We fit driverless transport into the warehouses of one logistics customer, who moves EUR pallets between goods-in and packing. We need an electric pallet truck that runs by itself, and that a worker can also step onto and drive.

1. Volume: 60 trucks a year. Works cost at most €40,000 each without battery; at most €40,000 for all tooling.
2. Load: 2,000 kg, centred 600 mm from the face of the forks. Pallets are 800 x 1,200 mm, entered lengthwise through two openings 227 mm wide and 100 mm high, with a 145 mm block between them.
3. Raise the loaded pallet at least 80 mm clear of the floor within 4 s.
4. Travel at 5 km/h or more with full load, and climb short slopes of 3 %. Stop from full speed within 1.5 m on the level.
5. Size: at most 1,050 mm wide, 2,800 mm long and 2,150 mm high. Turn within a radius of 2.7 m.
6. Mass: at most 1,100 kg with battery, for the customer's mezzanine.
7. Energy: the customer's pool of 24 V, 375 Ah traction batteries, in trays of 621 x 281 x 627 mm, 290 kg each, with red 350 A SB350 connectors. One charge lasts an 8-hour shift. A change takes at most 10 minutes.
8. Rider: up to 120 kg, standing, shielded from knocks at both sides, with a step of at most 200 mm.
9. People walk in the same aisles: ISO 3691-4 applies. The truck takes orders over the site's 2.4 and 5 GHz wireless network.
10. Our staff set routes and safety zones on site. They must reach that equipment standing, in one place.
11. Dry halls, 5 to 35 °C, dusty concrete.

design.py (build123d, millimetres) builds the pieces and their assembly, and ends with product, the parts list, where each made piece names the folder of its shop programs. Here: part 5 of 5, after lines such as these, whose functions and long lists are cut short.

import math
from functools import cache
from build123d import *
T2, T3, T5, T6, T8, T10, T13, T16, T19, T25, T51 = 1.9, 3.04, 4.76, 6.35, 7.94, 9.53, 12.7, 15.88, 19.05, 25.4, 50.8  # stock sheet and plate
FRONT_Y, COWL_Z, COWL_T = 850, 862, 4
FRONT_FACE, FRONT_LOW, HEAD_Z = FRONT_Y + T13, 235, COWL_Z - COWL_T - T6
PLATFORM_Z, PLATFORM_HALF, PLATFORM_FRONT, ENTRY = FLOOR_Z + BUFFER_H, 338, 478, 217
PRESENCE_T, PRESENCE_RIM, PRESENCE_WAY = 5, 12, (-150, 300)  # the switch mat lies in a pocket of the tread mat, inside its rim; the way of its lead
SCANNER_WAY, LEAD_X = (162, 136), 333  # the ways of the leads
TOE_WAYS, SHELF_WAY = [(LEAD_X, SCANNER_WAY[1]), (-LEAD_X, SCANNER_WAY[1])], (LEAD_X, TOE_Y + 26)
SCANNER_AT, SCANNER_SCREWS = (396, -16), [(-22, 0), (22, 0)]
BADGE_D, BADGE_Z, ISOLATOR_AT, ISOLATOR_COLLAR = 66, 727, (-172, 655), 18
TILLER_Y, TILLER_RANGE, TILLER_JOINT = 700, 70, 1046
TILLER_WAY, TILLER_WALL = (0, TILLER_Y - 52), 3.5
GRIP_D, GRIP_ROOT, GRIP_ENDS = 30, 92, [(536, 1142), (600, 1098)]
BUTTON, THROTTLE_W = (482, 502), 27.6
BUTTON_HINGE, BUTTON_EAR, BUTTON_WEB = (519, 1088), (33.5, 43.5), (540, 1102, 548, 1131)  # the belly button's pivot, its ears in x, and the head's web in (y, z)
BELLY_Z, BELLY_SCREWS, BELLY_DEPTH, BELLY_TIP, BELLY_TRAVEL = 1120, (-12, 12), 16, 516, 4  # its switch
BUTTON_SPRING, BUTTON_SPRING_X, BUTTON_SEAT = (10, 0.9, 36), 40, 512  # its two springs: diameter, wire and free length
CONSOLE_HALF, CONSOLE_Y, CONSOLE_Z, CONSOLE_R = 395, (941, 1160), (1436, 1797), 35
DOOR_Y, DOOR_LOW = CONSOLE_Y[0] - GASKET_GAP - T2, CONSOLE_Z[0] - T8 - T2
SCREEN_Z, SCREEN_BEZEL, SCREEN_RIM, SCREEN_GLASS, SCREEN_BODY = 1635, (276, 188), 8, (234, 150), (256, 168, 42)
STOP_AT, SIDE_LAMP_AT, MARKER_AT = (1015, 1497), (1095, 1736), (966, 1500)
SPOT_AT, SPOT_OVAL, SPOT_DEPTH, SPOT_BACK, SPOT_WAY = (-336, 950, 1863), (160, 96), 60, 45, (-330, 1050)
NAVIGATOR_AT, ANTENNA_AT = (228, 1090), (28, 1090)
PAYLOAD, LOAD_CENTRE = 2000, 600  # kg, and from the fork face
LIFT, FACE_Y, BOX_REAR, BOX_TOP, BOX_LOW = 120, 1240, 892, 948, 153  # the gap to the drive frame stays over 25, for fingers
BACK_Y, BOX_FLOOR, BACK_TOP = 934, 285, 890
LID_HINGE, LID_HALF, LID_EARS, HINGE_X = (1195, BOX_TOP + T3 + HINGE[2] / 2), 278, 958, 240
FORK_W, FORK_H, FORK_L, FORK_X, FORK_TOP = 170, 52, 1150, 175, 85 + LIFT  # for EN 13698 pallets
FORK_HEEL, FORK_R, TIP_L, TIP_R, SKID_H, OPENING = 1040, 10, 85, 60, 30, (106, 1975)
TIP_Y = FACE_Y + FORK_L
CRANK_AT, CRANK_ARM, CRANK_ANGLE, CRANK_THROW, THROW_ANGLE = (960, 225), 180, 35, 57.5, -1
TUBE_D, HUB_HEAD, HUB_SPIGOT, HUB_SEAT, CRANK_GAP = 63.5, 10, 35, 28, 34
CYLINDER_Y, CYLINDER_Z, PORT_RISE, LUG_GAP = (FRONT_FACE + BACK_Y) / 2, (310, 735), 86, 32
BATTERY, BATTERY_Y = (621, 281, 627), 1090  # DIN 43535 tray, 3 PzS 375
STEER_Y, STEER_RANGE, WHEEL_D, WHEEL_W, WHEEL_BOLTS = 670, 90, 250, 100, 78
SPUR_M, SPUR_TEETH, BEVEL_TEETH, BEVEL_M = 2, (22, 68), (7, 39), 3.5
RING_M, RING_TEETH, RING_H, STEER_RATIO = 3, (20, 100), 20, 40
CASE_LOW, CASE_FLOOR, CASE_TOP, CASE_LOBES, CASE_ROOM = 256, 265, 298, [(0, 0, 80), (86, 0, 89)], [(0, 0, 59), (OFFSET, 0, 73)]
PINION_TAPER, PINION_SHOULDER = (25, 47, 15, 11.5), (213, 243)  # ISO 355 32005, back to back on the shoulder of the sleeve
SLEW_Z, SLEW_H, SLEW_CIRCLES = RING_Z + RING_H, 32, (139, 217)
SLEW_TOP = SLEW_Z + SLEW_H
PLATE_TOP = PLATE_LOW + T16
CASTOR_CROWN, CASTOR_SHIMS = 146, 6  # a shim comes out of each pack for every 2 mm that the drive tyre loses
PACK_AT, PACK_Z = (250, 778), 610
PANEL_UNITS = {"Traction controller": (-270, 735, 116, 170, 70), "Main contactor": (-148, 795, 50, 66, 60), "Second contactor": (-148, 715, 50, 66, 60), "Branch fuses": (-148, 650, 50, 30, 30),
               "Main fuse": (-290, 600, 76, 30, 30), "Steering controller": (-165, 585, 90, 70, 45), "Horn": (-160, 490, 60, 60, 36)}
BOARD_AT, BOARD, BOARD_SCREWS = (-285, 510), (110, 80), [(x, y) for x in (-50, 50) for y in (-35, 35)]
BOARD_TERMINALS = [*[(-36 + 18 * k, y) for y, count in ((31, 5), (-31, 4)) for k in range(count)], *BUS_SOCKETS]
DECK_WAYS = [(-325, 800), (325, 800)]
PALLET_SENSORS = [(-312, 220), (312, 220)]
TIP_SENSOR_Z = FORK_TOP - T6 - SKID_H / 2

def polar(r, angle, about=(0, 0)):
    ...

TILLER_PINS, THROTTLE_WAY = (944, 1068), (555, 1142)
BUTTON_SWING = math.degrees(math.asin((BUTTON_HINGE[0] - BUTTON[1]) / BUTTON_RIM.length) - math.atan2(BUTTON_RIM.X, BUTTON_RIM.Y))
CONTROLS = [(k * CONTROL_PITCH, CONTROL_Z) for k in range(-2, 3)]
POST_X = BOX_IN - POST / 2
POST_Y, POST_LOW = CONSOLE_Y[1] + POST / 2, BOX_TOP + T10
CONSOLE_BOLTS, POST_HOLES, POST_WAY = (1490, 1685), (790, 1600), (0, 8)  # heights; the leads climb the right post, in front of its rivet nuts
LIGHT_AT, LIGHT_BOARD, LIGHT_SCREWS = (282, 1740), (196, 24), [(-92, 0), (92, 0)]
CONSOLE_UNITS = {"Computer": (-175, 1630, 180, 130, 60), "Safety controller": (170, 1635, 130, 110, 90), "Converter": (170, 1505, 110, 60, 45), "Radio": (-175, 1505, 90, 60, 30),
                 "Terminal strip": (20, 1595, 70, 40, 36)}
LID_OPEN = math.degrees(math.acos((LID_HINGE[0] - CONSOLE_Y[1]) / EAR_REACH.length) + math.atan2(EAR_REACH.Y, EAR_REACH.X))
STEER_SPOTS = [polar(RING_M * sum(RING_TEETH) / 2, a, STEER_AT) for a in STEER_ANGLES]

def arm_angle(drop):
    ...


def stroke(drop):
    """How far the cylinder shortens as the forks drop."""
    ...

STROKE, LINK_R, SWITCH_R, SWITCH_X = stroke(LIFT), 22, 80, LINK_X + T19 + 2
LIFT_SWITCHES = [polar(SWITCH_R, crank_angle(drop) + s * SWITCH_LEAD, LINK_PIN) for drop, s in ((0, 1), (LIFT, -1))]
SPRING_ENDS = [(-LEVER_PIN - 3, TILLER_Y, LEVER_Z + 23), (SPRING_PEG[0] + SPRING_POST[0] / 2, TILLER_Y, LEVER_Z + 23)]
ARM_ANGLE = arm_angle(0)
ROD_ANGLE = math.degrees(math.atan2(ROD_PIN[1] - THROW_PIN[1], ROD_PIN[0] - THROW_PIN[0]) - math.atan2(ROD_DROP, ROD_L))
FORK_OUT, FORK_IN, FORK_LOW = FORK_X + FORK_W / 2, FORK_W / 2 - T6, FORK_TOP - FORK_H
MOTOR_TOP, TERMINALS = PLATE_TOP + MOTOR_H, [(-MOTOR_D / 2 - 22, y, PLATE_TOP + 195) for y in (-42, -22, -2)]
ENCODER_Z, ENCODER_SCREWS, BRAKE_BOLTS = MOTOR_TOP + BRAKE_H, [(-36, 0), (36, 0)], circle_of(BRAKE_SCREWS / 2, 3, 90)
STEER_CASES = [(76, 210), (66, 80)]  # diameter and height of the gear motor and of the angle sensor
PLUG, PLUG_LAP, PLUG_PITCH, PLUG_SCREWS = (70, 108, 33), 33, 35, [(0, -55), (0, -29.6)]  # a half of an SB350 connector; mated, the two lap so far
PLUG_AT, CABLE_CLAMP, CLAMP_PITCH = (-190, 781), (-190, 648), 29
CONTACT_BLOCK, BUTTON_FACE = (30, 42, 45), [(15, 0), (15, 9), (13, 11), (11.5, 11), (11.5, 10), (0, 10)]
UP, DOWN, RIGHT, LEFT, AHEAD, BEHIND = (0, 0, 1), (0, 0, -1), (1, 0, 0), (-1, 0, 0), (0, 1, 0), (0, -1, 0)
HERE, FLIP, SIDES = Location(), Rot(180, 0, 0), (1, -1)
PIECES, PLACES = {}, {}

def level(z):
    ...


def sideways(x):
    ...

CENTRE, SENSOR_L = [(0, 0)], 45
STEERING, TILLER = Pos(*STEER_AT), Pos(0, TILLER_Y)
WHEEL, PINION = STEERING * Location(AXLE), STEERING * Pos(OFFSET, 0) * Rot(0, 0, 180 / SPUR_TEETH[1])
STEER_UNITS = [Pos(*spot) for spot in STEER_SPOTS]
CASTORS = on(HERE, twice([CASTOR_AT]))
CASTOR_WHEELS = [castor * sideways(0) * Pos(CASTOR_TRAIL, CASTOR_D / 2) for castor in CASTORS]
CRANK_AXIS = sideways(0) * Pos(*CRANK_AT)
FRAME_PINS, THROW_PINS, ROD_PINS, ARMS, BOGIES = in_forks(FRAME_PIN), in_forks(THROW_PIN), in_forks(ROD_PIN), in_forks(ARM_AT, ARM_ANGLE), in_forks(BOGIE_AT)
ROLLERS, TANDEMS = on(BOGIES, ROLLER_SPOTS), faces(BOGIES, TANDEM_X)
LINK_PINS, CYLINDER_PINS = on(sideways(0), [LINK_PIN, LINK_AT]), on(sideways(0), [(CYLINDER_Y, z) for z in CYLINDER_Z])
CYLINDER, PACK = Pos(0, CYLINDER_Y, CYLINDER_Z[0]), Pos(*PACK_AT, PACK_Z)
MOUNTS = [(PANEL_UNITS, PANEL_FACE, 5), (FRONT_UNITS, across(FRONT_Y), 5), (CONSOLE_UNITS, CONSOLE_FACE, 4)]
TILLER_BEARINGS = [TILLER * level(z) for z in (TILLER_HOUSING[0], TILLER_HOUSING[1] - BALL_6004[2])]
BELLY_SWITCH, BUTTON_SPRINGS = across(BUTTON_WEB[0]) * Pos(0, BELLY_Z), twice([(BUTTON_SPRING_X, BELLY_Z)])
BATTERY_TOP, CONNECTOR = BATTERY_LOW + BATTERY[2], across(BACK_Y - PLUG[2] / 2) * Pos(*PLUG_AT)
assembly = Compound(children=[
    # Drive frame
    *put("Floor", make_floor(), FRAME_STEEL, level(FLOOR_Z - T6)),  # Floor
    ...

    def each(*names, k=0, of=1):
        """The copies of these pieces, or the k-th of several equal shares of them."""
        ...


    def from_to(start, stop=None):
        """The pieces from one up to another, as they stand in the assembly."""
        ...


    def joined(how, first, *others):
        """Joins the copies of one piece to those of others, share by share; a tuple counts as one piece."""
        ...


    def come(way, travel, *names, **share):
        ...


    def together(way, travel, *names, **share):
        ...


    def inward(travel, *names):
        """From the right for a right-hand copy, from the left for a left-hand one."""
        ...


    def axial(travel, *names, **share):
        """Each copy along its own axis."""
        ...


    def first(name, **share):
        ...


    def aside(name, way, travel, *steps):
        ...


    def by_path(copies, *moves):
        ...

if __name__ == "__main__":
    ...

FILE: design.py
    def hinge(name, on_body, place, **more):
        """A hinge about a place's z axis, named after the body that it moves."""
        return {"name": name, "type": "hinge", "on": on_body, "moves": name, "at": tuple(place.position), "axis": tuple(place.z_axis.direction), **more}

    def loop(a, b, place):
        return {"between": [a, b], "at": tuple(place.position), "axis": RIGHT}

    def lifting(*drops):
        """Moves of the forks, with the bogies as the floor keeps them: level."""
        return [{"move": {"lift": -stroke(drop), **{f"bogie {hand}": ARM_ANGLE - arm_angle(drop) for hand in HANDS}}, "seconds": 0.2, "steady": True} for drop in drops]

    HANDS = ("right", "left")
    SIDE_PLATES, WALLS = [tuple(f"{name} {hand}" for hand in HANDS) for name in ("Chassis side", "Wall")]
    BOX_SIDES = ("Box side", "Box side left")

    def roller_steps(k):
        bearing = lambda end, way: together(way, 40, "Roller bearing inner", "Roller bearing outer", k=2 * k + end, of=8)
        return [first("Roller axle", k=k, of=4), bearing(0, RIGHT), together(LEFT, 90, "Roller core", "Roller tread", k=k, of=4), bearing(1, LEFT)]

    def running_gear(k):
        """Push rod, roller arm and bogie of one fork."""
        hand, share, along = HANDS[k], {"k": k, "of": 2}, (0, *polar(-1, ROD_ANGLE))
        bogie = aside(f"bogie {hand}", DOWN, 150, first("Tandem plate", k=2 * k, of=4), *[aside(f"roller {2 * k + i + 1}", LEFT, 20, *roller_steps(2 * k + i)) for i in range(2)],
                      come(LEFT, 20, "Tandem plate", k=2 * k + 1, of=4), axial(30, "Axle screw", "Tandem bush", **share))
        rod_end = aside(f"rod end {hand}", along, 50, [{"put": each("Rod end", "Rod end ball", **share)}], axial(50, "Rod nut", **share))
        rod = aside(f"rod {hand}", UP, 80, first("Push rod", **share), come(AHEAD, 20, "Rod eye", **share), axial(25, "Eye bush", **share), rod_end)
        return [*aside(f"running gear {hand}", DOWN, 200, first("Roller arm", **share), axial(25, "Pivot bush", **share), bogie, axial(40, "Bogie pin", **share), axial(45, "Bogie spring pin", **share), rod,
                       come(RIGHT, 120, "Rod pin", **share), axial(25, "Rod clip", **share)),
                *come((RIGHT, LEFT)[k], 175, "Arm pin", **share), *axial(10, "Arm clip", **share)]

    def wall_steps(k):
        share, inside = {"k": k, "of": 2}, (LEFT, RIGHT)[k]
        return aside(f"wall {HANDS[k]}", (RIGHT, LEFT)[k], 200, first(WALLS[k]), come(inside, 80, "Wall rib", "Shoulder", "Wall stud", "Handle lug", **share),
                     come(UP, 250, "Handle", **share), come(inside, 120, f"Pad {HANDS[k]}"))

    def corner_steps(k):
        share = {"k": k, "of": 2}
        return [*aside(f"scanner {HANDS[k]}", UP, 250, first("Scanner carrier", **share), come(DOWN, 20, "Scanner post", "Scanner", **share), axial(20, "Scanner screw", **share)), *axial(35, "Scanner post screw", **share),
                *aside(f"hood carrier {HANDS[k]}", UP, 250, first("Hood carrier", **share), come(DOWN, 20, "Pillar", **share)), *axial(40, "Pillar screw", **share),
                *aside(f"hood {HANDS[k]}", UP, 180, first("Hood band", **share), come(UP, 20, "Hood top", **share)), *axial(15, "Hood screw", **share)]

    def steering_steps(k, case, shaft):
        share = {"k": k, "of": 2}
        return [*aside(case.lower(), UP, 90, [{"put": each(case, shaft)}], axial(12, "Steering key", **share), come(DOWN, 35, "Steering pinion", "Steering clip", **share)), *axial(25, "Steering screw", **share)]

    def into_console(name, k, x, z):
        """Through the doorway, and then sideways into its hole."""
        return by_path(each(name, k=k, of=2), (-SIDES[k] * x, 0, 0), (0, 0, z), (0, -250, 0)) if z else by_path(each(name, k=k, of=2), (-SIDES[k] * x, 0, 0), (0, -250, 0))

    def cable(d, colour, *way):
        """A cable from corner to corner, bent to four diameters; a body's name hands the corners after it to that body."""
        body, corners, through = "frame", [], []
        for item in way:
            if isinstance(item, str):
                body = item
            else:
                corners.append((body, Vector(item)))
        for k, (body, at) in enumerate(corners):
            ways = [(b[1] - a[1]).normalized() for a, b in zip(corners[max(k - 1, 0):k + 1], corners[max(k, 1):k + 2])]
            leg = 4 * d * math.tan(math.radians(ways[0].get_angle(ways[-1]) / 2))
            through += [[body, tuple(at + along * s * leg), tuple(along)] for along, s in zip(ways, (-1, 1) if leg > 1 else (0,))]
        return {"d": d, "finish": f"{colour} rubber", "through": through}

    def front(name, x=0, z=0):
        """A terminal on a unit's face."""
        table, base, _ = next(mount for mount in MOUNTS if name in mount[0])
        u, v, _, _, deep = table[name]
        return u + x, base.position.Y - deep, v + z

    def socket(name, x=0, z=0, stub=30):
        """The last straight piece of a lead, into a unit's face."""
        u, y, v = front(name, x, z)
        return (u, y - stub, v), (u, y, v)

    def terminal(k, stub=30):
        """The same, into the k-th terminal of the driver board."""
        x, y, z = BOARD_AT[0] + BOARD_TERMINALS[k][0], FRONT_Y - T6 - 11.6, BOARD_AT[1] + BOARD_TERMINALS[k][1]
        return (x, y - stub, z), (x, y, z)

    def up_the_post(angle=None):
        """From the gap between the frames, past the battery and up inside the right post, into the console. The thin leads lie round the harness."""
        dx, dz = (0, 0) if angle is None else polar(6.8, angle)
        x, y, (low, high) = POST_X + dx, POST_Y + POST_WAY[1] - dz, POST_HOLES
        return "load frame", (x, CYLINDER_Y - dz, low - 90), (x, CYLINDER_Y - dz, low + dz), (x, y, low + dz), (x, y, high - dz), (x, CONSOLE_Y[1] - 70, high - dz)

    def under_the_deck(s, dx, top):
        """From below the platform through toe plate, castor shelf and deck."""
        x, (deck_x, deck_y) = s * LEAD_X + dx, DECK_WAYS[1]
        return (x, SHELF_WAY[1], SCANNER_WAY[1]), (x, SHELF_WAY[1], 310), (s * deck_x + dx, deck_y, 310), (s * deck_x + dx, deck_y, top)

    def scanner_lead(s):
        """It passes the scanning slot only behind the hood's pillar; the left one crosses under the platform."""
        (y, z), dx, drop = SCANNER_WAY, 3 * s, s * (LEAD_X + 43)
        return cable(5, "yellow", (s * SCANNER_AT[0], SCANNER_AT[1] + 51, 200), (s * SCANNER_AT[0], 115, 200), (drop, y, 200), (drop, y, z), (LEAD_X + dx, y, z), *under_the_deck(1, dx, 405),
                     (DECK_WAYS[1][0] + dx, CYLINDER_Y - 6, 405), (DECK_WAYS[1][0] + dx, CYLINDER_Y - 6, 450), *up_the_post(90 - 30 * s), (290, 1030 - 6 * s, 1590), *socket("Safety controller", 25 + 5 * s, -45, 37))

    def load_lead(k, *way):
        """From under the battery box, across its back to the right and up. k counts the four leads as they lie there."""
        (x, _, z), y, lane = way[-1], BACK_Y - 4, POST_X - 9 + 6 * k
        crossing = [(x, y, 318 - 6 * k), (lane, y, 318 - 6 * k)] if x < 0 else [(x, y, 290), (lane, y, 400)]
        return cable(4, "grey", "load frame", *way, (x, y, z), *crossing, (lane, y, 620), *up_the_post(180 + 60 * k), (290, 1010 - 5 * k, 1580), *socket("Safety controller", 42 + 6 * k, -45, 47))

    def pallet_lead(s):
        x, z = s * PALLET_SENSORS[1][0], PALLET_SENSORS[1][1]
        return load_lead(3 if s > 0 else 0, (x, FACE_Y - SENSOR_L - 10, z))

    def tip_lead(s):
        """It lies in the outer corner of the fork, above the doubler, and leaves at the heel over the torque tube."""
        x, z, tail, heel = s * (FORK_X + FORK_IN - FORK_R), FORK_TOP - T6 - 5.5, TIP_Y - SENSOR_L - 11, FORK_HEEL - 25
        return load_lead(2 if s > 0 else 1, (s * FORK_X, tail, TIP_SENSOR_Z), (s * FORK_X, tail - 18, TIP_SENSOR_Z), (x, tail - 18, z), (x, heel, z), (x, heel, CRANK_AT[1] + TUBE_D / 2 + 5))

    MOTOR_LEADS, PUMP_POSTS = [(x, STEER_Y + y, z) for x, y, z in TERMINALS], [(PACK_AT[0] + x, PACK_AT[1] - y, PACK_Z + 150) for x, y in ((-18, 88), (14, 72))]
    STEER_PLUGS = [(*spot, PLATE_TOP + high + 12) for spot, (_, high) in zip(STEER_SPOTS, STEER_CASES)]
    PLUG_Y, CELL_TOP, INSIDE_X = BACK_Y - PLUG[2] / 2, BATTERY_TOP - 23, CONSOLE_HALF - T2
    (PLUS, MINUS), (PLUG_LOW, PLUG_TOP) = [[middle + s * half for s in (-1, 1)] for middle, half in zip(PLUG_AT, (PLUG_PITCH / 2, PLUG[1] - PLUG_LAP / 2))]
    CLAMPED = [[(CABLE_CLAMP[0] + s * CLAMP_PITCH / 2, BACK_Y - 13.5, CABLE_CLAMP[1] + z) for z in (20, -30)] for s in (-1, 1)]
    # Rails. Battery, 24 V 375 Ah: connector 350 A, main fuse 250 A, isolator, two main contactors in series, then the traction controller (350 A peak,
    # three phases of 25 mm2 to the motor) and, through its own start contactor, the pump (130 A); 35 mm2 leads. The pump is held off above creep speed.
    # A short tap of 16 mm2 ahead of the contactors leads to the branch fuses: 15 A for the control rail, and 50 A for the steering controller's power stage.
    # Control, 24 V 10 A, 2.5 mm2: from its branch fuse and the traction controller's minus post to a 12 A plug on the driver board, which switches brake (1.7 A),
    # lowering solenoid (1 A), horn (0.8 A) and the pump's contactor (0.35 A), and reads the lift switches.
    # Console, 24 V 6 A: the harness runs from a 12 A plug of its own to the terminal strip, which feeds the converter, and it the computer, screen, radio, navigator
    # and safety controller.
    # CAN runs from the computer through safety controller, strip and harness to the driver board. Four sockets there, each with one lead of 1.25 mm2, carry the bus and the
    # control rail on to the angle sensor, the traction controller, the steering controller and the safety module, which are all alive before the contactors close.
    # The tiller and one output of the motor's encoder go to the traction controller; the tiller's sensor goes to the steering controller.
    # Safety, category 3. Stop buttons, scanners, pallet and fork-tip sensors, keys and lamps hang on the safety controller. It commands the safety module
    # by CANopen Safety, so a fault in the flexing harness stops the truck. The module reads the presence mat, the encoder and, over the bus, the steering angle, and has
    # six tested outputs: one for each main contactor, whose mirror contact it reads back; enable A, which feeds brake and lowering valve; enable B, which closes
    # their return; and two for the steering controller's safe torque off. At a stop the driver board cuts pump and lowering valve
    # at once, and the traction controller brakes the truck on a ramp of 1.1 m/s2, as it also does when the module's messages fail. The module checks the ramp by the encoder.
    # At standstill, or as soon as the truck lags the ramp by more than 0.14 s, it drops the first four: it cuts traction and closes the brake.
    # The steering holds its angle until the encoder shows standstill, 1.7 s at most, and is then cut too (stop category 1); a steering fault cuts it at once.
    # By itself the truck travels platform first, behind its scanners. Forks first the module holds it to 0.3 m/s, with the horn sounding,
    # and a fork-tip sensor stops it (ISO 3691-4).
    CABLES = [
        cable(12, "red", "load frame", (-262, BATTERY_Y - 34, CELL_TOP), (-245, BATTERY_Y - 75, 932), (PLUS, PLUG_Y, 932), (PLUS, PLUG_Y, PLUG_TOP)),
        cable(12, "black", "load frame", (262, BATTERY_Y - 102, CELL_TOP), (210, BATTERY_Y - 102, 932), (-110, BATTERY_Y - 102, 932), (MINUS, PLUG_Y, 932), (MINUS, PLUG_Y, PLUG_TOP)),
        cable(12, "red", "load frame", (PLUS, PLUG_Y, PLUG_LOW), *CLAMPED[0], "frame", (-290, 915, 418), (-290, 755, 418), (-310, 755, 600), front("Main fuse", -20)),
        cable(12, "black", "load frame", (MINUS, PLUG_Y, PLUG_LOW), *CLAMPED[1], "frame", (-268, 915, 418), (-268, 770, 418), (-235, 745, 520), (-228, 795, 615), (-228, 795, 650)),
        cable(12, "red", front("Main fuse", 20), (-270, 750, 600), (-265, 665, 800), (ISOLATOR_AT[0] - 30, 665, 800)),
        cable(12, "red", (-185, 660, HEAD_Z - 70), (-185, 660, 722), (-172, 735, 735), front("Main contactor", -10, -20)),
        cable(12, "red", (-148, 800, 762), (-148, 800, 748)), cable(12, "red", (-173, 800, 735), (-212, 800, 735)),
        cable(8, "red", *socket("Main contactor", 17, -20, 35)[::-1], *socket("Branch fuses", 17, 0, 65)),
        cable(12, "red", front("Second contactor", 0, -15), (-148, 690, 700), (-60, 625, 722), (60, 625, 722), (PUMP_POSTS[0][0], 635, PUMP_POSTS[0][2]), PUMP_POSTS[0]),
        cable(12, "black", front("Traction controller", 44, -50), (-215, 670, 690), (-70, 605, 738), (60, 605, 738), (PUMP_POSTS[1][0], 612, PUMP_POSTS[1][2]), PUMP_POSTS[1]),
        *[cable(10, "orange", front("Traction controller", 22 * k - 44, -70), (22 * k - 314, y, 665), (22 * k - 230, y, z), (x, y, z)) for k, (x, y, z) in enumerate(MOTOR_LEADS)],
        cable(13, "black", (PACK_AT[0] - 74, PACK_AT[1] - 20, PACK_Z), (110, PACK_AT[1] - 20, PACK_Z - 20), (110, 790, CYLINDER_Z[0] + PORT_RISE), (0, 790, CYLINDER_Z[0] + PORT_RISE), "barrel", (0, CYLINDER_Y - 40, CYLINDER_Z[0] + PORT_RISE)),  # hose, DN6
        cable(8, "orange", STEER_PLUGS[0], (*STEER_SPOTS[0], 656), (-198, 810, 656), (-198, 810, 620)),
        cable(7, "red", (-160, 825, 635), (-160, 825, 620)), cable(7, "black", (-212, 825, 675), (-182, 825, 675), (-182, 825, 620)),
        cable(5, "yellow", STEER_PLUGS[1], (*STEER_SPOTS[1], 505), (-262, 690, 505), *terminal(10, 80)),
        cable(5, "grey", *terminal(12, 62)[::-1], (-200, 765, 562), front("Steering controller", -35, -23)),
        cable(4, "yellow", *socket("Safety module", -25, 22, 40)[::-1], *socket("Steering controller", 10, -20, 34)),
        cable(4, "grey", (-22, TILLER_Y, 768), (-108, TILLER_Y, 750), (-112, 770, 600), front("Steering controller", 35, 15)),
        cable(5, "grey", (-29, STEER_Y, ENCODER_Z + 12), (-120, STEER_Y, ENCODER_Z + 12), *socket("Traction controller", 44, -15, 50)),
        cable(5, "yellow", (0, STEER_Y + 29, ENCODER_Z + 12), (0, 772, ENCODER_Z + 12), *socket("Safety module", 0, 20, 33)),
        cable(5, "grey", "tiller", (0, 560, 1159), (0, 566, 1130), (0, TILLER_Y - 38, 1095), (0, TILLER_Y - 38, 990), "frame", (*TILLER_WAY, 915), (*TILLER_WAY, 825), (-110, 605, 770), (-235, 640, 740), *socket("Traction controller", 22, 25)),
        cable(3, "grey", "tiller", (0, BUTTON_WEB[0], BELLY_Z), (0, 556, BELLY_Z), (-10, 556, 1158)),
        *[cable(3, "grey", "tiller", (s * (GRIP_ROOT - THROTTLE_W - 0.2), *THROTTLE_WAY), (s * 20, *THROTTLE_WAY), (s * 20, 552, 1157.5)) for s in SIDES],
        cable(6, "red", *socket("Branch fuses", -15, 0, 42)[::-1], (-290, 765, 555), *terminal(0, 50)),
        cable(5, "black", (-74, STEER_Y, MOTOR_TOP + 30), (-245, 700, 630), *terminal(1, 55)),
        cable(5, "black", (PACK_AT[0] + 20, PACK_AT[1] - 112, PACK_Z), (PACK_AT[0] + 20, 620, PACK_Z), (0, 550, 540), (-250, 620, 540), *terminal(2, 65)),
        cable(4, "black", front("Horn"), (-160, 782, 490), *terminal(3, 45)),
        cable(4, "black", (PUMP_POSTS[0][0], PUMP_POSTS[0][1] + 15, PACK_Z + 122), (PUMP_POSTS[0][0], PUMP_POSTS[0][1] + 15, 660), (200, 620, 620), (0, 556, 548), (-240, 625, 548), *terminal(4, 65)),
        *[cable(4, "yellow", (-123, y, PANEL_UNITS[name][1]), (-105, y, PANEL_UNITS[name][1]), (-105, y, 580), (-45, y, 580), (-45, y, 535)) for name, y in (("Main contactor", 812), ("Second contactor", 820))],
        *[cable(4, colour, *socket("Safety module", -45, z, 805 - y)[::-1], (-215, y, 470 + z), *terminal(k, 832 - y)) for colour, k, y, z in (("yellow", 5, 772, -8), ("yellow", 8, 779, 0), ("grey", 13, 786, 8))],
        *[cable(4, "grey", (SWITCH_X + SENSOR_L + 10, y, z), (160 + 6 * k, y, z), (160 + 6 * k, 835, 556 - 6 * k), (-70, 835, 556 - 6 * k), (-125, 785, 535 - 6 * k), *terminal(6 + k, 45)) for k, (y, z) in enumerate(LIFT_SWITCHES)],
        cable(5, "yellow", (*PRESENCE_WAY, PLATFORM_Z + T6), (*PRESENCE_WAY, SCANNER_WAY[1]), (-LEAD_X, PRESENCE_WAY[1], SCANNER_WAY[1]), *under_the_deck(-1, 0, 446), (-200, 780, 446), *socket("Safety module", -20, -25, 28)),
        cable(8, "black", *terminal(9, 50)[::-1], (-170, 790, 435), (-90, 835, 435), (140, 835, 435), (200, 800, 405), (300, 800, 405), (300, CYLINDER_Y, 405), (305, CYLINDER_Y, 470), *up_the_post(),
              (280, 1020, 1565), *socket("Terminal strip", 15, -10, 95)),
        cable(4, "black", *terminal(0, 32)[::-1], (-324, 800, 600), (-322, 800, 650)), cable(4, "grey", *terminal(11, 30)[::-1], (-240, 802, 560), (-240, 802, 650)),
        cable(5, "black", "load frame", (30, 1135, 1575), (30, 1135, 1522), (115, 1135, 1522)), cable(5, "yellow", "load frame", (55, 1135, 1600), (105, 1135, 1600)),
        *[lead(s) for lead in (scanner_lead, pallet_lead, tip_lead) for s in SIDES],
        cable(6, "black", "load frame", (170, 1130, 1535), (170, 1130, 1580)),
        cable(6, "black", "load frame", (115, 1130, 1505), (-40, 1130, 1505), (-40, 1130, 1590), (-85, 1130, 1590)),
        cable(6, "blue", "load frame", (105, 1120, 1660), (-85, 1120, 1660)), cable(5, "blue", "load frame", (-175, 1140, 1535), (-175, 1140, 1565)),
        cable(6, "black", "load frame", *socket("Computer", 60, 30, 40)[::-1], (-60, 1020, 1660), (-60, DOOR_Y + SCREEN_BODY[2], 1660)),
        cable(5, "blue", "load frame", (*NAVIGATOR_AT, CONSOLE_Z[1]), (*NAVIGATOR_AT, 1740), (-120, 1120, 1740), (-120, 1120, 1695)),
        cable(3, "black", "load frame", (*ANTENNA_AT, CONSOLE_Z[1] - 12), (*ANTENNA_AT, 1500), *socket("Radio", 20, 0)),
        cable(4, "black", "load frame", (SPOT_WAY[0], SPOT_AT[1] + SPOT_DEPTH, SPOT_AT[2] - 15), (*SPOT_WAY, SPOT_AT[2] - 15), (*SPOT_WAY, 1730), *socket("Safety controller", -50, 45)),
        *[cable(4, "black", "load frame", (s * (INSIDE_X - deep), y, z), (s * 300, y, z), (s * 240, 1010, z + 20), *socket("Safety controller", s * 25 + 8 * k - 8, 14 * k - 14))
          for s in SIDES for k, ((y, z), deep) in enumerate(((STOP_AT, CONTACT_BLOCK[2]), (MARKER_AT, 12 - T2), (SIDE_LAMP_AT, CONTACT_BLOCK[2])))],
        *[cable(4, "black", "load frame", (s * LIGHT_AT[0], CONSOLE_Y[0] + 9.6, LIGHT_AT[1]), (s * LIGHT_AT[0], 1000, LIGHT_AT[1]), *socket("Safety controller", s * 15, 45)) for s in SIDES],
        *[cable(4, "grey", "load frame", (x, DOOR_Y + T2 + CONTACT_BLOCK[2], z), (x, 1015, z), *socket("Safety controller", x / 3, -30)) for x, z in CONTROLS],
    ]

    NUT_WAYS = [*[[(100, 0, 0)]] * 4, [(15, 0, 0), (0, -60, 0), (60, 0, 0), (0, -150, 0), (0, 0, 700)]]  # inward first
    ORDER = [
        first("Floor"), come(RIGHT, 150, SIDE_PLATES[0]), come(LEFT, 150, SIDE_PLATES[1]), come(BEHIND, 20, "Sill"), come(UP, 850, "Toe plate", "Castor shelf", "Side brace", "Deck"),
        come(AHEAD, 20, "Front plate"), come(DOWN, 350, "Crank lug", "Steering stop"), come(AHEAD, 20, "Cylinder lug", of=2), come(UP, 260, "Tower lug", "Cover lug", "Cowl lug", "Head cleat"),
        come(DOWN, 60, "Guard plate"), come(UP, 60, "Guard rim"), axial(15, "Lug bush"), axial(20, "Side grommet", "Toe grommet", "Shelf grommet", "Deck grommet", "Edge grommet", "Side plug"),
        axial(20, "Plate dowel"), *[by_path(each(name), (0, 0, 65), (0, -420, 0), (0, 0, 450)) for name in ("Plate shim", "Drive plate")], axial(40, "Plate screw"), axial(20, "Safety module", "Module screw"),
        aside("drive unit", DOWN, 400, first("Gear case"), together(LEFT, 40, "Taper cup", "Taper cone", of=2), come(RIGHT, 115, "Cone spacer"), together(RIGHT, 110, "Taper cup", "Taper cone", k=1, of=2), come(LEFT, 15, "Shaft seal", of=2),
              come(LEFT, 120, "Wheel shaft"), come(RIGHT, 80, "Crown shim"), by_path(each("Crown key"), (0, 6, 0), (80, 0, 0)), come(RIGHT, 80, "Crown wheel", "Crown washer", "Crown screw"),
              come(UP, 50, "Pinion shim"),
              aside("bevel pinion", UP, 135, first("Pinion sleeve"), together(DOWN, 20, "Pinion bearing inner", "Pinion bearing outer", of=2), come(UP, 60, "Bearing spacer"),
                    together(UP, 30, "Pinion bearing inner", "Pinion bearing outer", k=1, of=2), come(DOWN, 110, "Bevel pinion"), by_path(each("Spur key"), (5, 0, 0), (0, 0, 45))),
              come(UP, 50, "Sleeve screw", "Spur wheel", "Pinion nut", "Lid dowel", "Case lid", "Case lid screw", "Breather"), come(UP, 15, "Shaft seal", k=1, of=2),
              come(RIGHT, 25, "Side gasket", "Side cover", "Side cover screw", "Oil plug"), together(LEFT, 100, "Wheel centre", "Drive tyre"), axial(40, "Wheel bolt"),
              come(UP, 30, "Ring gear"), aside("slewing bearing", UP, 20, [{"put": each("Slewing outer ring", "Slewing inner ring")}], axial(20, "Slewing dowel")), axial(60, "Ring gear screw")),
        axial(40, "Slewing screw"),
        aside("traction motor", UP, 130, [{"put": each("Motor stator", "Motor rotor")}], axial(12, "Motor key", "Brake key"), come(DOWN, 35, "Motor pinion", "Motor clip"),
              together(UP, 90, "Brake disc", "Brake body"), axial(70, "Brake screw"), together(UP, 30, "Encoder case", "Encoder hub"), axial(15, "Encoder screw", "Encoder set screw")),
        axial(30, "Motor screw"), steering_steps(0, "Steering motor", "Steering shaft"), steering_steps(1, "Angle sensor", "Sensor shaft"),
        *[come(DOWN, 190, "Castor shim", k=k, of=CASTOR_SHIMS) for k in range(CASTOR_SHIMS)],
        *[together(DOWN, 180, "Castor plate", "Castor fork", "Castor wheel", k=k, of=2) for k in range(2)], axial(40, "Castor screw"),
        aside("upper link", AHEAD, 150, first("Link tube"), inward(20, "Link arm"), axial(20, "Link bush")),
        come(BEHIND, 40, "Link shim", of=2), come(RIGHT, 210, "Link pin", of=2), axial(10, "Clip shim", "Link clip", of=2), axial(20, "Lift switch"), axial(50, "Lift switch nut"),
        together(AHEAD, 100, "Cylinder barrel", "Piston rod"), come(RIGHT, 75, "Cylinder pin", of=2), axial(10, "Cylinder clip", of=2),
        by_path(each("Power pack", "Oil tank"), (0, -60, 0), (-70, 0, 0), (0, -70, 0), (-40, -60, 0), (0, -300, 0), (0, 0, 450)), axial(35, "Pack screw"),
        aside("panel", UP, 430, first("Panel"), come(BEHIND, 20, *[name for name in PANEL_UNITS if name in PIECES], "Unit screw", "Board standoff", "Driver board", "Board screw")), axial(20, "Panel screw"),
        aside("load frame", AHEAD, 200, first("Box back"), come(AHEAD, 20, "Box floor"), come(RIGHT, 20, BOX_SIDES[0]), come(LEFT, 20, BOX_SIDES[1]), come(AHEAD, 20, "Box front"), come(LEFT, 60, "Battery stop", of=2),
              come(UP, 30, "Post seat", "Post seat left"), come(DOWN, 100, "Fork"), come(AHEAD, 20, "Fork tip", "Tip skid"),
              come(DOWN, 140, "Pivot doubler", "Outer cheek", "Inner cheek", "Door sill"), come(BEHIND, 80, "Link lug"), come(BEHIND, 80, "Cylinder lug", k=1, of=2), come(LEFT, 30, "Door dowel"), axial(15, "Box grommet"), axial(25, "Seat grommet"),
              axial(20, "Pallet sensor", "Tip sensor"), axial(55, "Pallet sensor nut", "Tip sensor nut"), come(LEFT, 750, "Battery slide"), axial(15, "Slide screw"),
              together(BEHIND, 40, "Battery socket", "Battery plug"), come(BEHIND, 50, "Plug screw", "Cable clamp", "Cable clamp screw"),
              aside("crank", DOWN, 150, first("Torque tube"), *[come(way, 110, "Crank plate", k=k, of=4) for k, way in enumerate((RIGHT, LEFT) * 2)], axial(50, "Tube hub", "Inner hub bush", "Hub bush")),
              come(DOWN, 100, "Hub shim"), come(RIGHT, 650, "Cross shaft"), axial(100, "Shaft shim", "Shaft washer", "Shaft screw"), running_gear(0), running_gear(1),
              come(DOWN, 60, "Crank shim", k=1, of=2), come(RIGHT, 70, "Crank pin", k=2, of=4), come(LEFT, 70, "Crank pin", k=3, of=4), axial(10, "Crank clip", k=1, of=2)),
        come(DOWN, 60, "Crank shim", of=2), come(RIGHT, 70, "Crank pin", k=0, of=4), come(LEFT, 70, "Crank pin", k=1, of=4), axial(10, "Crank clip", of=2),
        come(UP, 150, "Link shim", k=1, of=2), come(RIGHT, 210, "Link pin", k=1, of=2), axial(10, "Clip shim", "Link clip", k=1, of=2), come(RIGHT, 75, "Cylinder pin", k=1, of=2), axial(10, "Cylinder clip", k=1, of=2),
        aside("platform", UP, 300, first("Platform"), come(DOWN, 20, "Buffer", "Platform grommet"), come(UP, 20, "Platform screw", "Presence mat", "Mat")), axial(30, "Buffer nut"),
        aside("head plate", UP, 120, first("Head plate"), come(DOWN, 20, "Peg", "Spring post", "Head grommet"), come(UP, 70, "Tiller housing"), axial(20, "Housing screw"),
              together(DOWN, 20, "Tiller bearing inner", "Tiller bearing outer", of=2), together(UP, 20, "Tiller bearing inner", "Tiller bearing outer", k=1, of=2),
              come(UP, 130, "Tiller shaft"), axial(220, "Tiller clip"), aside("lever", DOWN, 60, first("Tiller lever"), come(UP, 20, "Lever dowel")), axial(45, "Tiller pin", of=2),
              come(BEHIND, 30, "Centring spring"), together(DOWN, 25, "Tiller sensor", "Tiller sensor hub"), axial(15, "Tiller sensor screw", "Sensor set screw"), come(DOWN, 20, "Isolator")),
        axial(35, "Head screw"), wall_steps(0), wall_steps(1), *[by_path([nut], *[(-s * x, y, z) for x, y, z in way]) for k, s in enumerate(SIDES) for nut, way in zip(each("Wall nut", k=k, of=2), NUT_WAYS)], corner_steps(0), corner_steps(1),
        come(UP, 260, "Cowl top"), come(UP, 30, "Isolator knob", "Dash pillar"),
        come(UP, 210, "Tiller neck"), axial(100, "Tiller pin", k=1, of=2), axial(12, "Neck plug"),
        aside("tiller head", UP, 60, first("Tiller head"), together(BEHIND, 50, "Belly switch", "Belly plunger"), come(BEHIND, 50, "Belly switch screw", "Button spring", "Belly button"), axial(30, "Button pin", "Tiller display"),
              come(RIGHT, 200, "Grip bar"),
              *[aside(f"grip {hand}", way, 80, first(f"Grip {hand}"), come((LEFT, RIGHT)[k], 50, "Throttle", k=k, of=2), axial(15, "Throttle screw", k=k, of=2)) for k, (hand, way) in enumerate(zip(HANDS, (RIGHT, LEFT)))],
              axial(22, "Grip screw")),
        axial(100, "Head pin"), come(UP, 200, "Dash", "Dash washer", "Dash screw"),
        [{"group": "cowl", "steps": [*first("Cowl"), *axial(12, "Badge")]}], by_path(["@cowl"], (0, -180, 0), (0, 0, 700)), axial(25, "Cowl sleeve", "Cowl washer", "Cowl screw"),
        by_path(each("Motor cover"), (0, -45, 0), (0, 0, 1100)), axial(25, "Cover sleeve", "Cover washer", "Cover screw"),
        aside("lid", UP, 90, first("Box top"), *[together(UP, 20, "Hinge base", "Hinge pin", "Hinge leaf", k=k, of=2) for k in range(2)], come(DOWN, 20, "Battery lid"), axial(25, "Hinge screw", "Hinge nut")), axial(25, "Box top screw"),
        *[aside(f"post {hand}", UP, 30, first("Post", k=k, of=2), come(DOWN, 20, "Post foot", k=k, of=2), axial(25, "Rivet nut", k=k, of=2)) for k, hand in enumerate(HANDS)], axial(30, "Post screw", "Post plug"),
        aside("console", BEHIND, 30, first("Console band"), come(AHEAD, 20, "Console back"), come(DOWN, 20, "Door bar"), aside("bezel", BEHIND, 20, first("Console bezel"), come(AHEAD, 10, "Weld nut")), come(BEHIND, 20, "Light standoff", "Light lens", "Door gasket"),
              *[by_path(each(name, k=k, of=2), (0, 20, 0), (-s * LIGHT_AT[0], 0, -150), (0, -80, 0)) for name in ("Light board", "Light screw") for k, s in enumerate(SIDES)],
              *[into_console(name, k, 90, z) for name, z in (("Stop contacts", 0), ("Lamp block", -150)) for k in range(2)],
              axial(60, "Stop collar", "Stop button", "Side lamp", "Marker lamp"), axial(100, "Marker nut"),
              come(UP, 20, "Spot bracket"), axial(220, "Spot screw", "Spot nut"), together(UP, 40, "Spot lamp", "Spot lens"), axial(70, "Spot bolt"), axial(20, "Spot bolt nut"),
              come(UP, 20, "Navigator", "Antenna"), axial(220, "Navigator screw", "Antenna nut"), come(BEHIND, 240, *CONSOLE_UNITS), axial(12, "Console unit screw")),
        axial(30, "Console screw", "Console grommet", "Spot grommet"),
        aside("door", BEHIND, 110, first("Console door"), together(BEHIND, 50, "Screen", "Screen glass"), come(AHEAD, 50, "Screen clamp", "Screen screw", "Key contacts", "Button contacts", "Start contacts"),
              axial(20, "Key switch", "Push button", "Start button")),
        axial(20, "Door screw", "Door lock"),
        come(LEFT, 700, "Battery"), aside("battery door", LEFT, 60, first("Battery door"), come(RIGHT, 20, "Battery stop", k=1, of=2)), axial(25, "Battery door screw"),
    ]

    product = {
        "name": "Automated stand-on pallet truck",
        "yearly": 60,
        "pieces": PIECES,
        "bodies": {
            "frame": each("Floor"),
            "steering": each("Gear case", "Case lid", "Lid dowel", "Case lid screw", "Shaft seal", "Taper cup", "Side gasket", "Side cover", "Side cover screw", "Oil plug", "Breather",
                             "Pinion shim", "Pinion sleeve", "Sleeve screw", "Pinion bearing outer", "Ring gear", "Slewing inner ring", "Ring gear screw"),
            "traction": each("Taper cone", "Cone spacer", "Crown shim", "Wheel shaft", "Crown key", "Crown wheel", "Crown washer", "Crown screw", "Wheel centre", "Drive tyre", "Wheel bolt"),
            "bevel pinion": each("Bevel pinion", "Pinion bearing inner", "Bearing spacer", "Spur wheel", "Spur key", "Pinion nut"),
            "motor rotor": each("Motor rotor", "Motor pinion", "Motor key", "Motor clip", "Brake key", "Brake disc", "Encoder hub", "Encoder set screw"),
            "steering pinion": each("Steering shaft") + each("Steering pinion", "Steering key", "Steering clip", of=2),
            "sensor pinion": each("Sensor shaft") + each("Steering pinion", "Steering key", "Steering clip", k=1, of=2),
            "tiller": each("Tiller shaft", "Tiller bearing inner", "Tiller clip", "Tiller lever", "Lever dowel", "Tiller pin", "Head pin", "Tiller sensor hub", "Tiller neck", "Neck plug", "Tiller head", "Grip right", "Grip left",
                           "Grip bar", "Grip screw", "Sensor set screw", "Throttle", "Throttle screw", "Belly switch", "Belly switch screw", "Button spring", "Button pin", "Tiller display"),
            "belly button": each("Belly button"),
            "belly plunger": each("Belly plunger"),
            "barrel": each("Cylinder barrel"),
            "piston": each("Piston rod"),
            "crank": each("Torque tube", "Tube hub", "Crank plate", "Hub bush", "Inner hub bush", "Crank pin", "Crank shim", "Crank clip", "Rod end ball"),
            "upper link": each("Link arm", "Link tube", "Link bush"),
            "load frame": each(*from_to("Box back", "Torque tube"), "Cross shaft", "Hub shim", "Shaft shim", "Shaft washer", "Shaft screw", "Arm pin", "Arm clip", *from_to("Battery", "Battery lid"), *from_to("Box top screw"))
            + each("Cylinder lug", "Link pin", "Link shim", "Clip shim", "Link clip", "Cylinder pin", "Cylinder clip", k=1, of=2) + each("Hinge base", "Hinge pin") + each("Hinge screw", "Hinge nut", of=2),
            "battery lid": each("Battery lid", "Hinge leaf") + each("Hinge screw", "Hinge nut", k=1, of=2),
            **{f"{body} {hand}": each(*names, k=k, of=2) for k, hand in enumerate(HANDS) for body, names in {
                "castor": ["Castor fork"],
                "castor wheel": ["Castor wheel"],
                "rod": ["Rod end", "Rod nut", "Push rod", "Rod eye", "Eye bush"],
                "arm": ["Roller arm", "Pivot bush", "Rod pin", "Rod clip", "Bogie pin", "Bogie spring pin"],
                "bogie": ["Tandem plate", "Tandem bush", "Roller axle", "Axle screw", "Roller bearing inner"]}.items()},
            **{f"roller {k + 1}": each("Roller core", "Roller tread", "Roller bearing outer", k=k, of=4) for k in range(4)},
        },
        # Screws without a lock nut are set in thread locker. The case's lid is bedded in flange sealant, which also seals the screws in it; neither is drawn
        "joins": [
            *joined("weld", SIDE_PLATES, "Floor", "Side brace", "Sill", "Toe plate", "Castor shelf", "Deck", "Front plate", "Guard plate"),
            *joined("weld", "Floor", "Sill", "Toe plate"), *joined("weld", "Toe plate", "Castor shelf", "Deck"), *joined("weld", "Guard plate", "Guard rim"),
            *joined("weld", "Deck", "Front plate", "Crank lug", "Steering stop", "Cover lug"), *joined("weld", "Front plate", "Crank lug", "Tower lug", each("Cylinder lug", of=2), each("Head cleat", k=1, of=2)),
            *joined("weld", SIDE_PLATES, each("Head cleat", of=2), "Cowl lug"),
            *joined("weld", BOX_SIDES, "Box back", "Box floor", "Box front"), *joined("weld", "Box side", "Post seat", each("Battery stop", of=2)), *joined("weld", "Battery door", each("Battery stop", k=1, of=2)),
            *joined("weld", "Box back", "Box floor", "Post seat", "Post seat left", "Outer cheek", "Inner cheek", "Link lug", each("Cylinder lug", k=1, of=2)), *joined("weld", "Box floor", "Box front", "Outer cheek", "Inner cheek"),
            *joined("weld", "Box front", "Post seat", "Post seat left", "Fork", "Outer cheek", "Inner cheek"), *joined("weld", "Door sill", "Box floor", "Box front", "Box side left"),
            *joined("press", ("Door sill", "Post seat left"), "Door dowel"), *joined("weld", "Post", "Post foot"),
            *joined("weld", "Fork", "Fork tip", "Tip skid", "Pivot doubler", "Outer cheek", "Inner cheek"), *joined("weld", "Fork tip", "Tip skid"),
            *joined("weld", "Torque tube", "Tube hub", "Crank plate"), *joined("weld", "Link tube", "Link arm"), *joined("weld", "Push rod", "Rod eye"),
            *joined("weld", WALLS, "Wall rib", "Shoulder", "Handle lug", "Wall stud"), *joined("weld", "Handle", "Handle lug"),
            *joined("weld", "Hood carrier", "Pillar"), *joined("weld", "Scanner carrier", "Scanner post"), *joined("weld", "Hood band", "Hood top"), *joined("weld", "Head plate", "Peg", "Spring post"),
            *joined("weld", "Console band", "Console back", "Console bezel"), *joined("weld", "Console bezel", "Weld nut"), *joined("weld", "Console band", "Door bar"),
            *joined("press", "Crank lug", "Lug bush"), *joined("press", "Tube hub", "Hub bush", "Inner hub bush"), *joined("press", "Rod eye", "Eye bush"),
            *joined("press", "Link bush", each("Link arm") * 2), *joined("press", "Tandem plate", "Tandem bush"),
            *joined("press", "Gear case", "Lid dowel", "Taper cup", each("Shaft seal", of=2)), *joined("press", "Pinion sleeve", "Pinion bearing outer"), *joined("press", "Case lid", each("Shaft seal", k=1, of=2)),
            *joined("press", "Wheel shaft", "Taper cone", "Crown wheel"), *joined("press", "Slewing outer ring", "Slewing dowel"), *joined("press", "Bevel pinion", "Pinion bearing inner"),
            *joined("press", "Roller axle", "Roller bearing inner"), *joined("press", "Roller core", "Roller bearing outer"), *joined("press", "Roller arm", "Pivot bush", "Bogie spring pin"),
            *joined("press", "Tiller housing", "Tiller bearing outer"), *joined("press", "Tiller shaft", "Tiller bearing inner", "Tiller pin", "Head pin"), *joined("press", "Tiller lever", "Lever dowel"),
            *joined("press", ("Tiller lever", "Tiller neck"), "Tiller pin"), *joined("press", "Tiller head", "Head pin", "Button pin"), *joined("crimp", "Post", "Rivet nut"),
            *joined("snap", "Tiller neck", "Neck plug"), *joined("snap", "Rod pin", "Rod clip"), *joined("snap", "Arm pin", "Arm clip"), *joined("snap", "Tiller shaft", "Tiller clip"),
            *joined("snap", ("Steering shaft", "Sensor shaft"), "Steering clip"), *joined("snap", "Motor rotor", "Motor clip"),
            *joined("press", SIDE_PLATES, "Side grommet", "Side plug"), *joined("press", "Toe plate", "Toe grommet"), *joined("press", "Castor shelf", "Shelf grommet"), *joined("press", "Deck", "Deck grommet", "Plate dowel"),
            *joined("press", "Front plate", "Edge grommet"), *joined("press", "Head plate", "Head grommet"), *joined("press", "Box back", "Box grommet"), *joined("press", "Platform", "Platform grommet"),
            ["Post seat-1", "Seat grommet-1", "press"], *joined("press", "Console back", "Console grommet"), *joined("press", "Console band", "Spot grommet"),
            *joined("glue", "Screen", "Screen glass"), *joined("press", "Post", "Post plug"), *joined("press", "Console bezel", "Light standoff"),
            *joined("press", "Power pack", "Oil tank"),  # as sold, it sits on an O-ring under a band clamp
            *joined("glue", WALLS, each("Pad right", "Pad left")), *joined("glue", "Platform", "Presence mat", "Mat"), *joined("glue", "Cowl", "Badge"),
            *joined("glue", "Tiller head", "Tiller display"), *joined("glue", "Console bezel", "Light lens", "Door gasket"),
        ],

        # Castor springs, platform buffers, throttles and the other controls move as sold, and have no joints here
        # A bogie's range is its arm's swing, through which the floor keeps it level; on a bump it rocks further
        "joints": [
            hinge("steering", "frame", STEERING * level(SLEW_TOP - SLEW_H / 2), range=[-STEER_RANGE, STEER_RANGE]), hinge("traction", "steering", WHEEL),
            hinge("bevel pinion", "steering", PINION * level(PINION_SHOULDER[1])), hinge("motor rotor", "steering", STEERING * level(CASE_TOP)),
            hinge("steering pinion", "frame", STEER_UNITS[0] * level(PLATE_TOP)), hinge("sensor pinion", "frame", STEER_UNITS[1] * level(PLATE_TOP)),
            hinge("tiller", "frame", TILLER_BEARINGS[1], range=[-TILLER_RANGE, TILLER_RANGE], holds_by="hand"),
            hinge("belly button", "tiller", sideways(0) * Pos(*BUTTON_HINGE) * FLIP, range=[0, BUTTON_SWING]),
            {"name": "belly plunger", "type": "slide", "on": "tiller", "moves": "belly plunger", "at": (0, BUTTON_WEB[0] - BELLY_DEPTH, BELLY_Z), "axis": AHEAD, "range": [0, BELLY_TRAVEL]},
            hinge("barrel", "frame", CYLINDER_PINS[0]),
            {"name": "lift", "type": "slide", "on": "barrel", "moves": "piston", "at": tuple(CYLINDER.position), "axis": UP, "range": [-STROKE, 0]},
            hinge("crank", "frame", FRAME_PINS[0]), hinge("load frame", "crank", CRANK_AXIS), hinge("upper link", "frame", LINK_PINS[0]),
            hinge("battery lid", "load frame", sideways(0) * Pos(*LID_HINGE) * FLIP, range=[0, LID_OPEN], holds_by=["Hinge leaf-1", "Hinge base-1"]),
            *[joint for k, hand in enumerate(HANDS) for joint in (
                hinge(f"castor {hand}", "frame", CASTORS[k] * level(CASTOR_CROWN + 4)), hinge(f"castor wheel {hand}", f"castor {hand}", CASTOR_WHEELS[k]),
                hinge(f"rod {hand}", "crank", THROW_PINS[k]), hinge(f"arm {hand}", "load frame", ARMS[k]), hinge(f"bogie {hand}", f"arm {hand}", BOGIES[k], range=[ARM_ANGLE - arm_angle(LIFT), 0], holds_by="load"))],
            *[hinge(f"roller {k + 1}", f"bogie {HANDS[k // 2]}", ROLLERS[k]) for k in range(4)],
        ],
        "loops": [
            loop("piston", "load frame", CYLINDER_PINS[1]), loop("upper link", "load frame", LINK_PINS[1]),
            *[loop(f"rod {hand}", f"arm {hand}", ROD_PINS[k]) for k, hand in enumerate(HANDS)],
        ],
        "stops": [*[{"joint": "lift", "at": at, "between": ["Piston rod-1", "Cylinder barrel-1"]} for at in (-STROKE, 0)],
                  *[{"joint": "tiller", "at": s * TILLER_RANGE, "between": ["Tiller lever-1", "Peg-1"]} for s in SIDES],
                  *[{"joint": "belly button", "at": at, "between": ["Belly button-1", "Tiller head-1"]} for at in (0, BUTTON_SWING)],
                  *[{"joint": "belly plunger", "at": at, "between": ["Belly plunger-1", "Belly switch-1"]} for at in (0, BELLY_TRAVEL)],
                  {"joint": "battery lid", "at": 0, "between": ["Battery lid-1", "Box side-1"]}, {"joint": "battery lid", "at": LID_OPEN, "between": ["Battery lid-1", "Post-1"]}],
        "couples": [
            {"follows": "bevel pinion", "drive": "traction", "ratio": BEVEL_TEETH[1] / BEVEL_TEETH[0], "between": ["Bevel pinion-1", "Crown wheel-1"], "unit": True},
            {"follows": "motor rotor", "drive": "bevel pinion", "ratio": -SPUR_TEETH[1] / SPUR_TEETH[0], "between": ["Motor pinion-1", "Spur wheel-1"]},
            *[{"follows": body, "drive": "steering", "ratio": -RING_TEETH[1] / RING_TEETH[0], "between": [f"Steering pinion-{k + 1}", "Ring gear-1"]} for k, body in enumerate(("steering pinion", "sensor pinion"))],
        ],
        "followers": [{"joint": "belly plunger", "between": ["Belly plunger-1", "Belly button-1"], "toward": -1}],
        "springs": [{"copy": "Centring spring-1", "from": ["tiller", SPRING_ENDS[0]], "to": ["frame", SPRING_ENDS[1]]},
                    *[{"copy": f"Button spring-{k + 1}", "from": ["tiller", (x, BUTTON_WEB[0], z)], "to": ["belly button", (x, BUTTON_SEAT, z)]} for k, (x, z) in enumerate(BUTTON_SPRINGS)]],
        "drives": [
            {"joint": "traction", "by": ["Motor stator-1", "Motor rotor-1"], "rated": 175, "peak": 380, "speed": 765, "brake": True, "with": "steering"},
            {"joint": "steering", "by": ["Steering motor-1", "Steering shaft-1"], "rated": 190, "peak": 400, "speed": 90},
            {"joint": "lift", "by": ["Cylinder barrel-1", "Piston rod-1"], "rated": 35300, "peak": 35300, "speed": 50, "brake": True},  # its brake is the power pack's check valve
        ],
        "tools": [{"on": f"Fork-{k + 1}", "at": (s * FORK_X, FACE_Y + LOAD_CENTRE, FORK_TOP), "payload_kg": PAYLOAD / 2} for k, s in enumerate(SIDES)],
        "carries": [{"on": each("Fork"), "newtons": PAYLOAD * 9.81}, {"on": each("Mat"), "newtons": 1200}],
        "rolls": {"along": AHEAD, "driven_by": "traction", "wheels": [["traction", "Drive tyre-1"], *[[f"castor wheel {hand}", f"Castor wheel-{k + 1}"] for k, hand in enumerate(HANDS)],
                                                                     *[[f"roller {k + 1}", f"Roller tread-{k + 1}"] for k in range(4)]]},
        "cables": CABLES,
        "order": [step for some in ORDER for step in some],
        "show": [*lifting(*range(20, LIFT + 1, 20)), {"move": {"traction": -180}, "seconds": 1.4}, *lifting(*range(LIFT - 20, -1, -20)), {"move": {"traction": 0}, "seconds": 1},
                 {"move": {"steering": 60, "tiller": 45}, "seconds": 0.8}, {"move": {"steering": -60, "tiller": -45}, "seconds": 1.2}, {"move": {"steering": 0, "tiller": 0}, "seconds": 0.8}],
        "spec": {"size": [2472, 922, 1911], "grams": 950000, "volts": 24, "watts": 2500,
                 "loads": [{"in": "Cylinder barrel-1", "bar": 210}, *[{"in": copy, "bar": 0.3} for copy in each("Gear case", "Side cover")]]},  # the gears run in an oil bath
    }
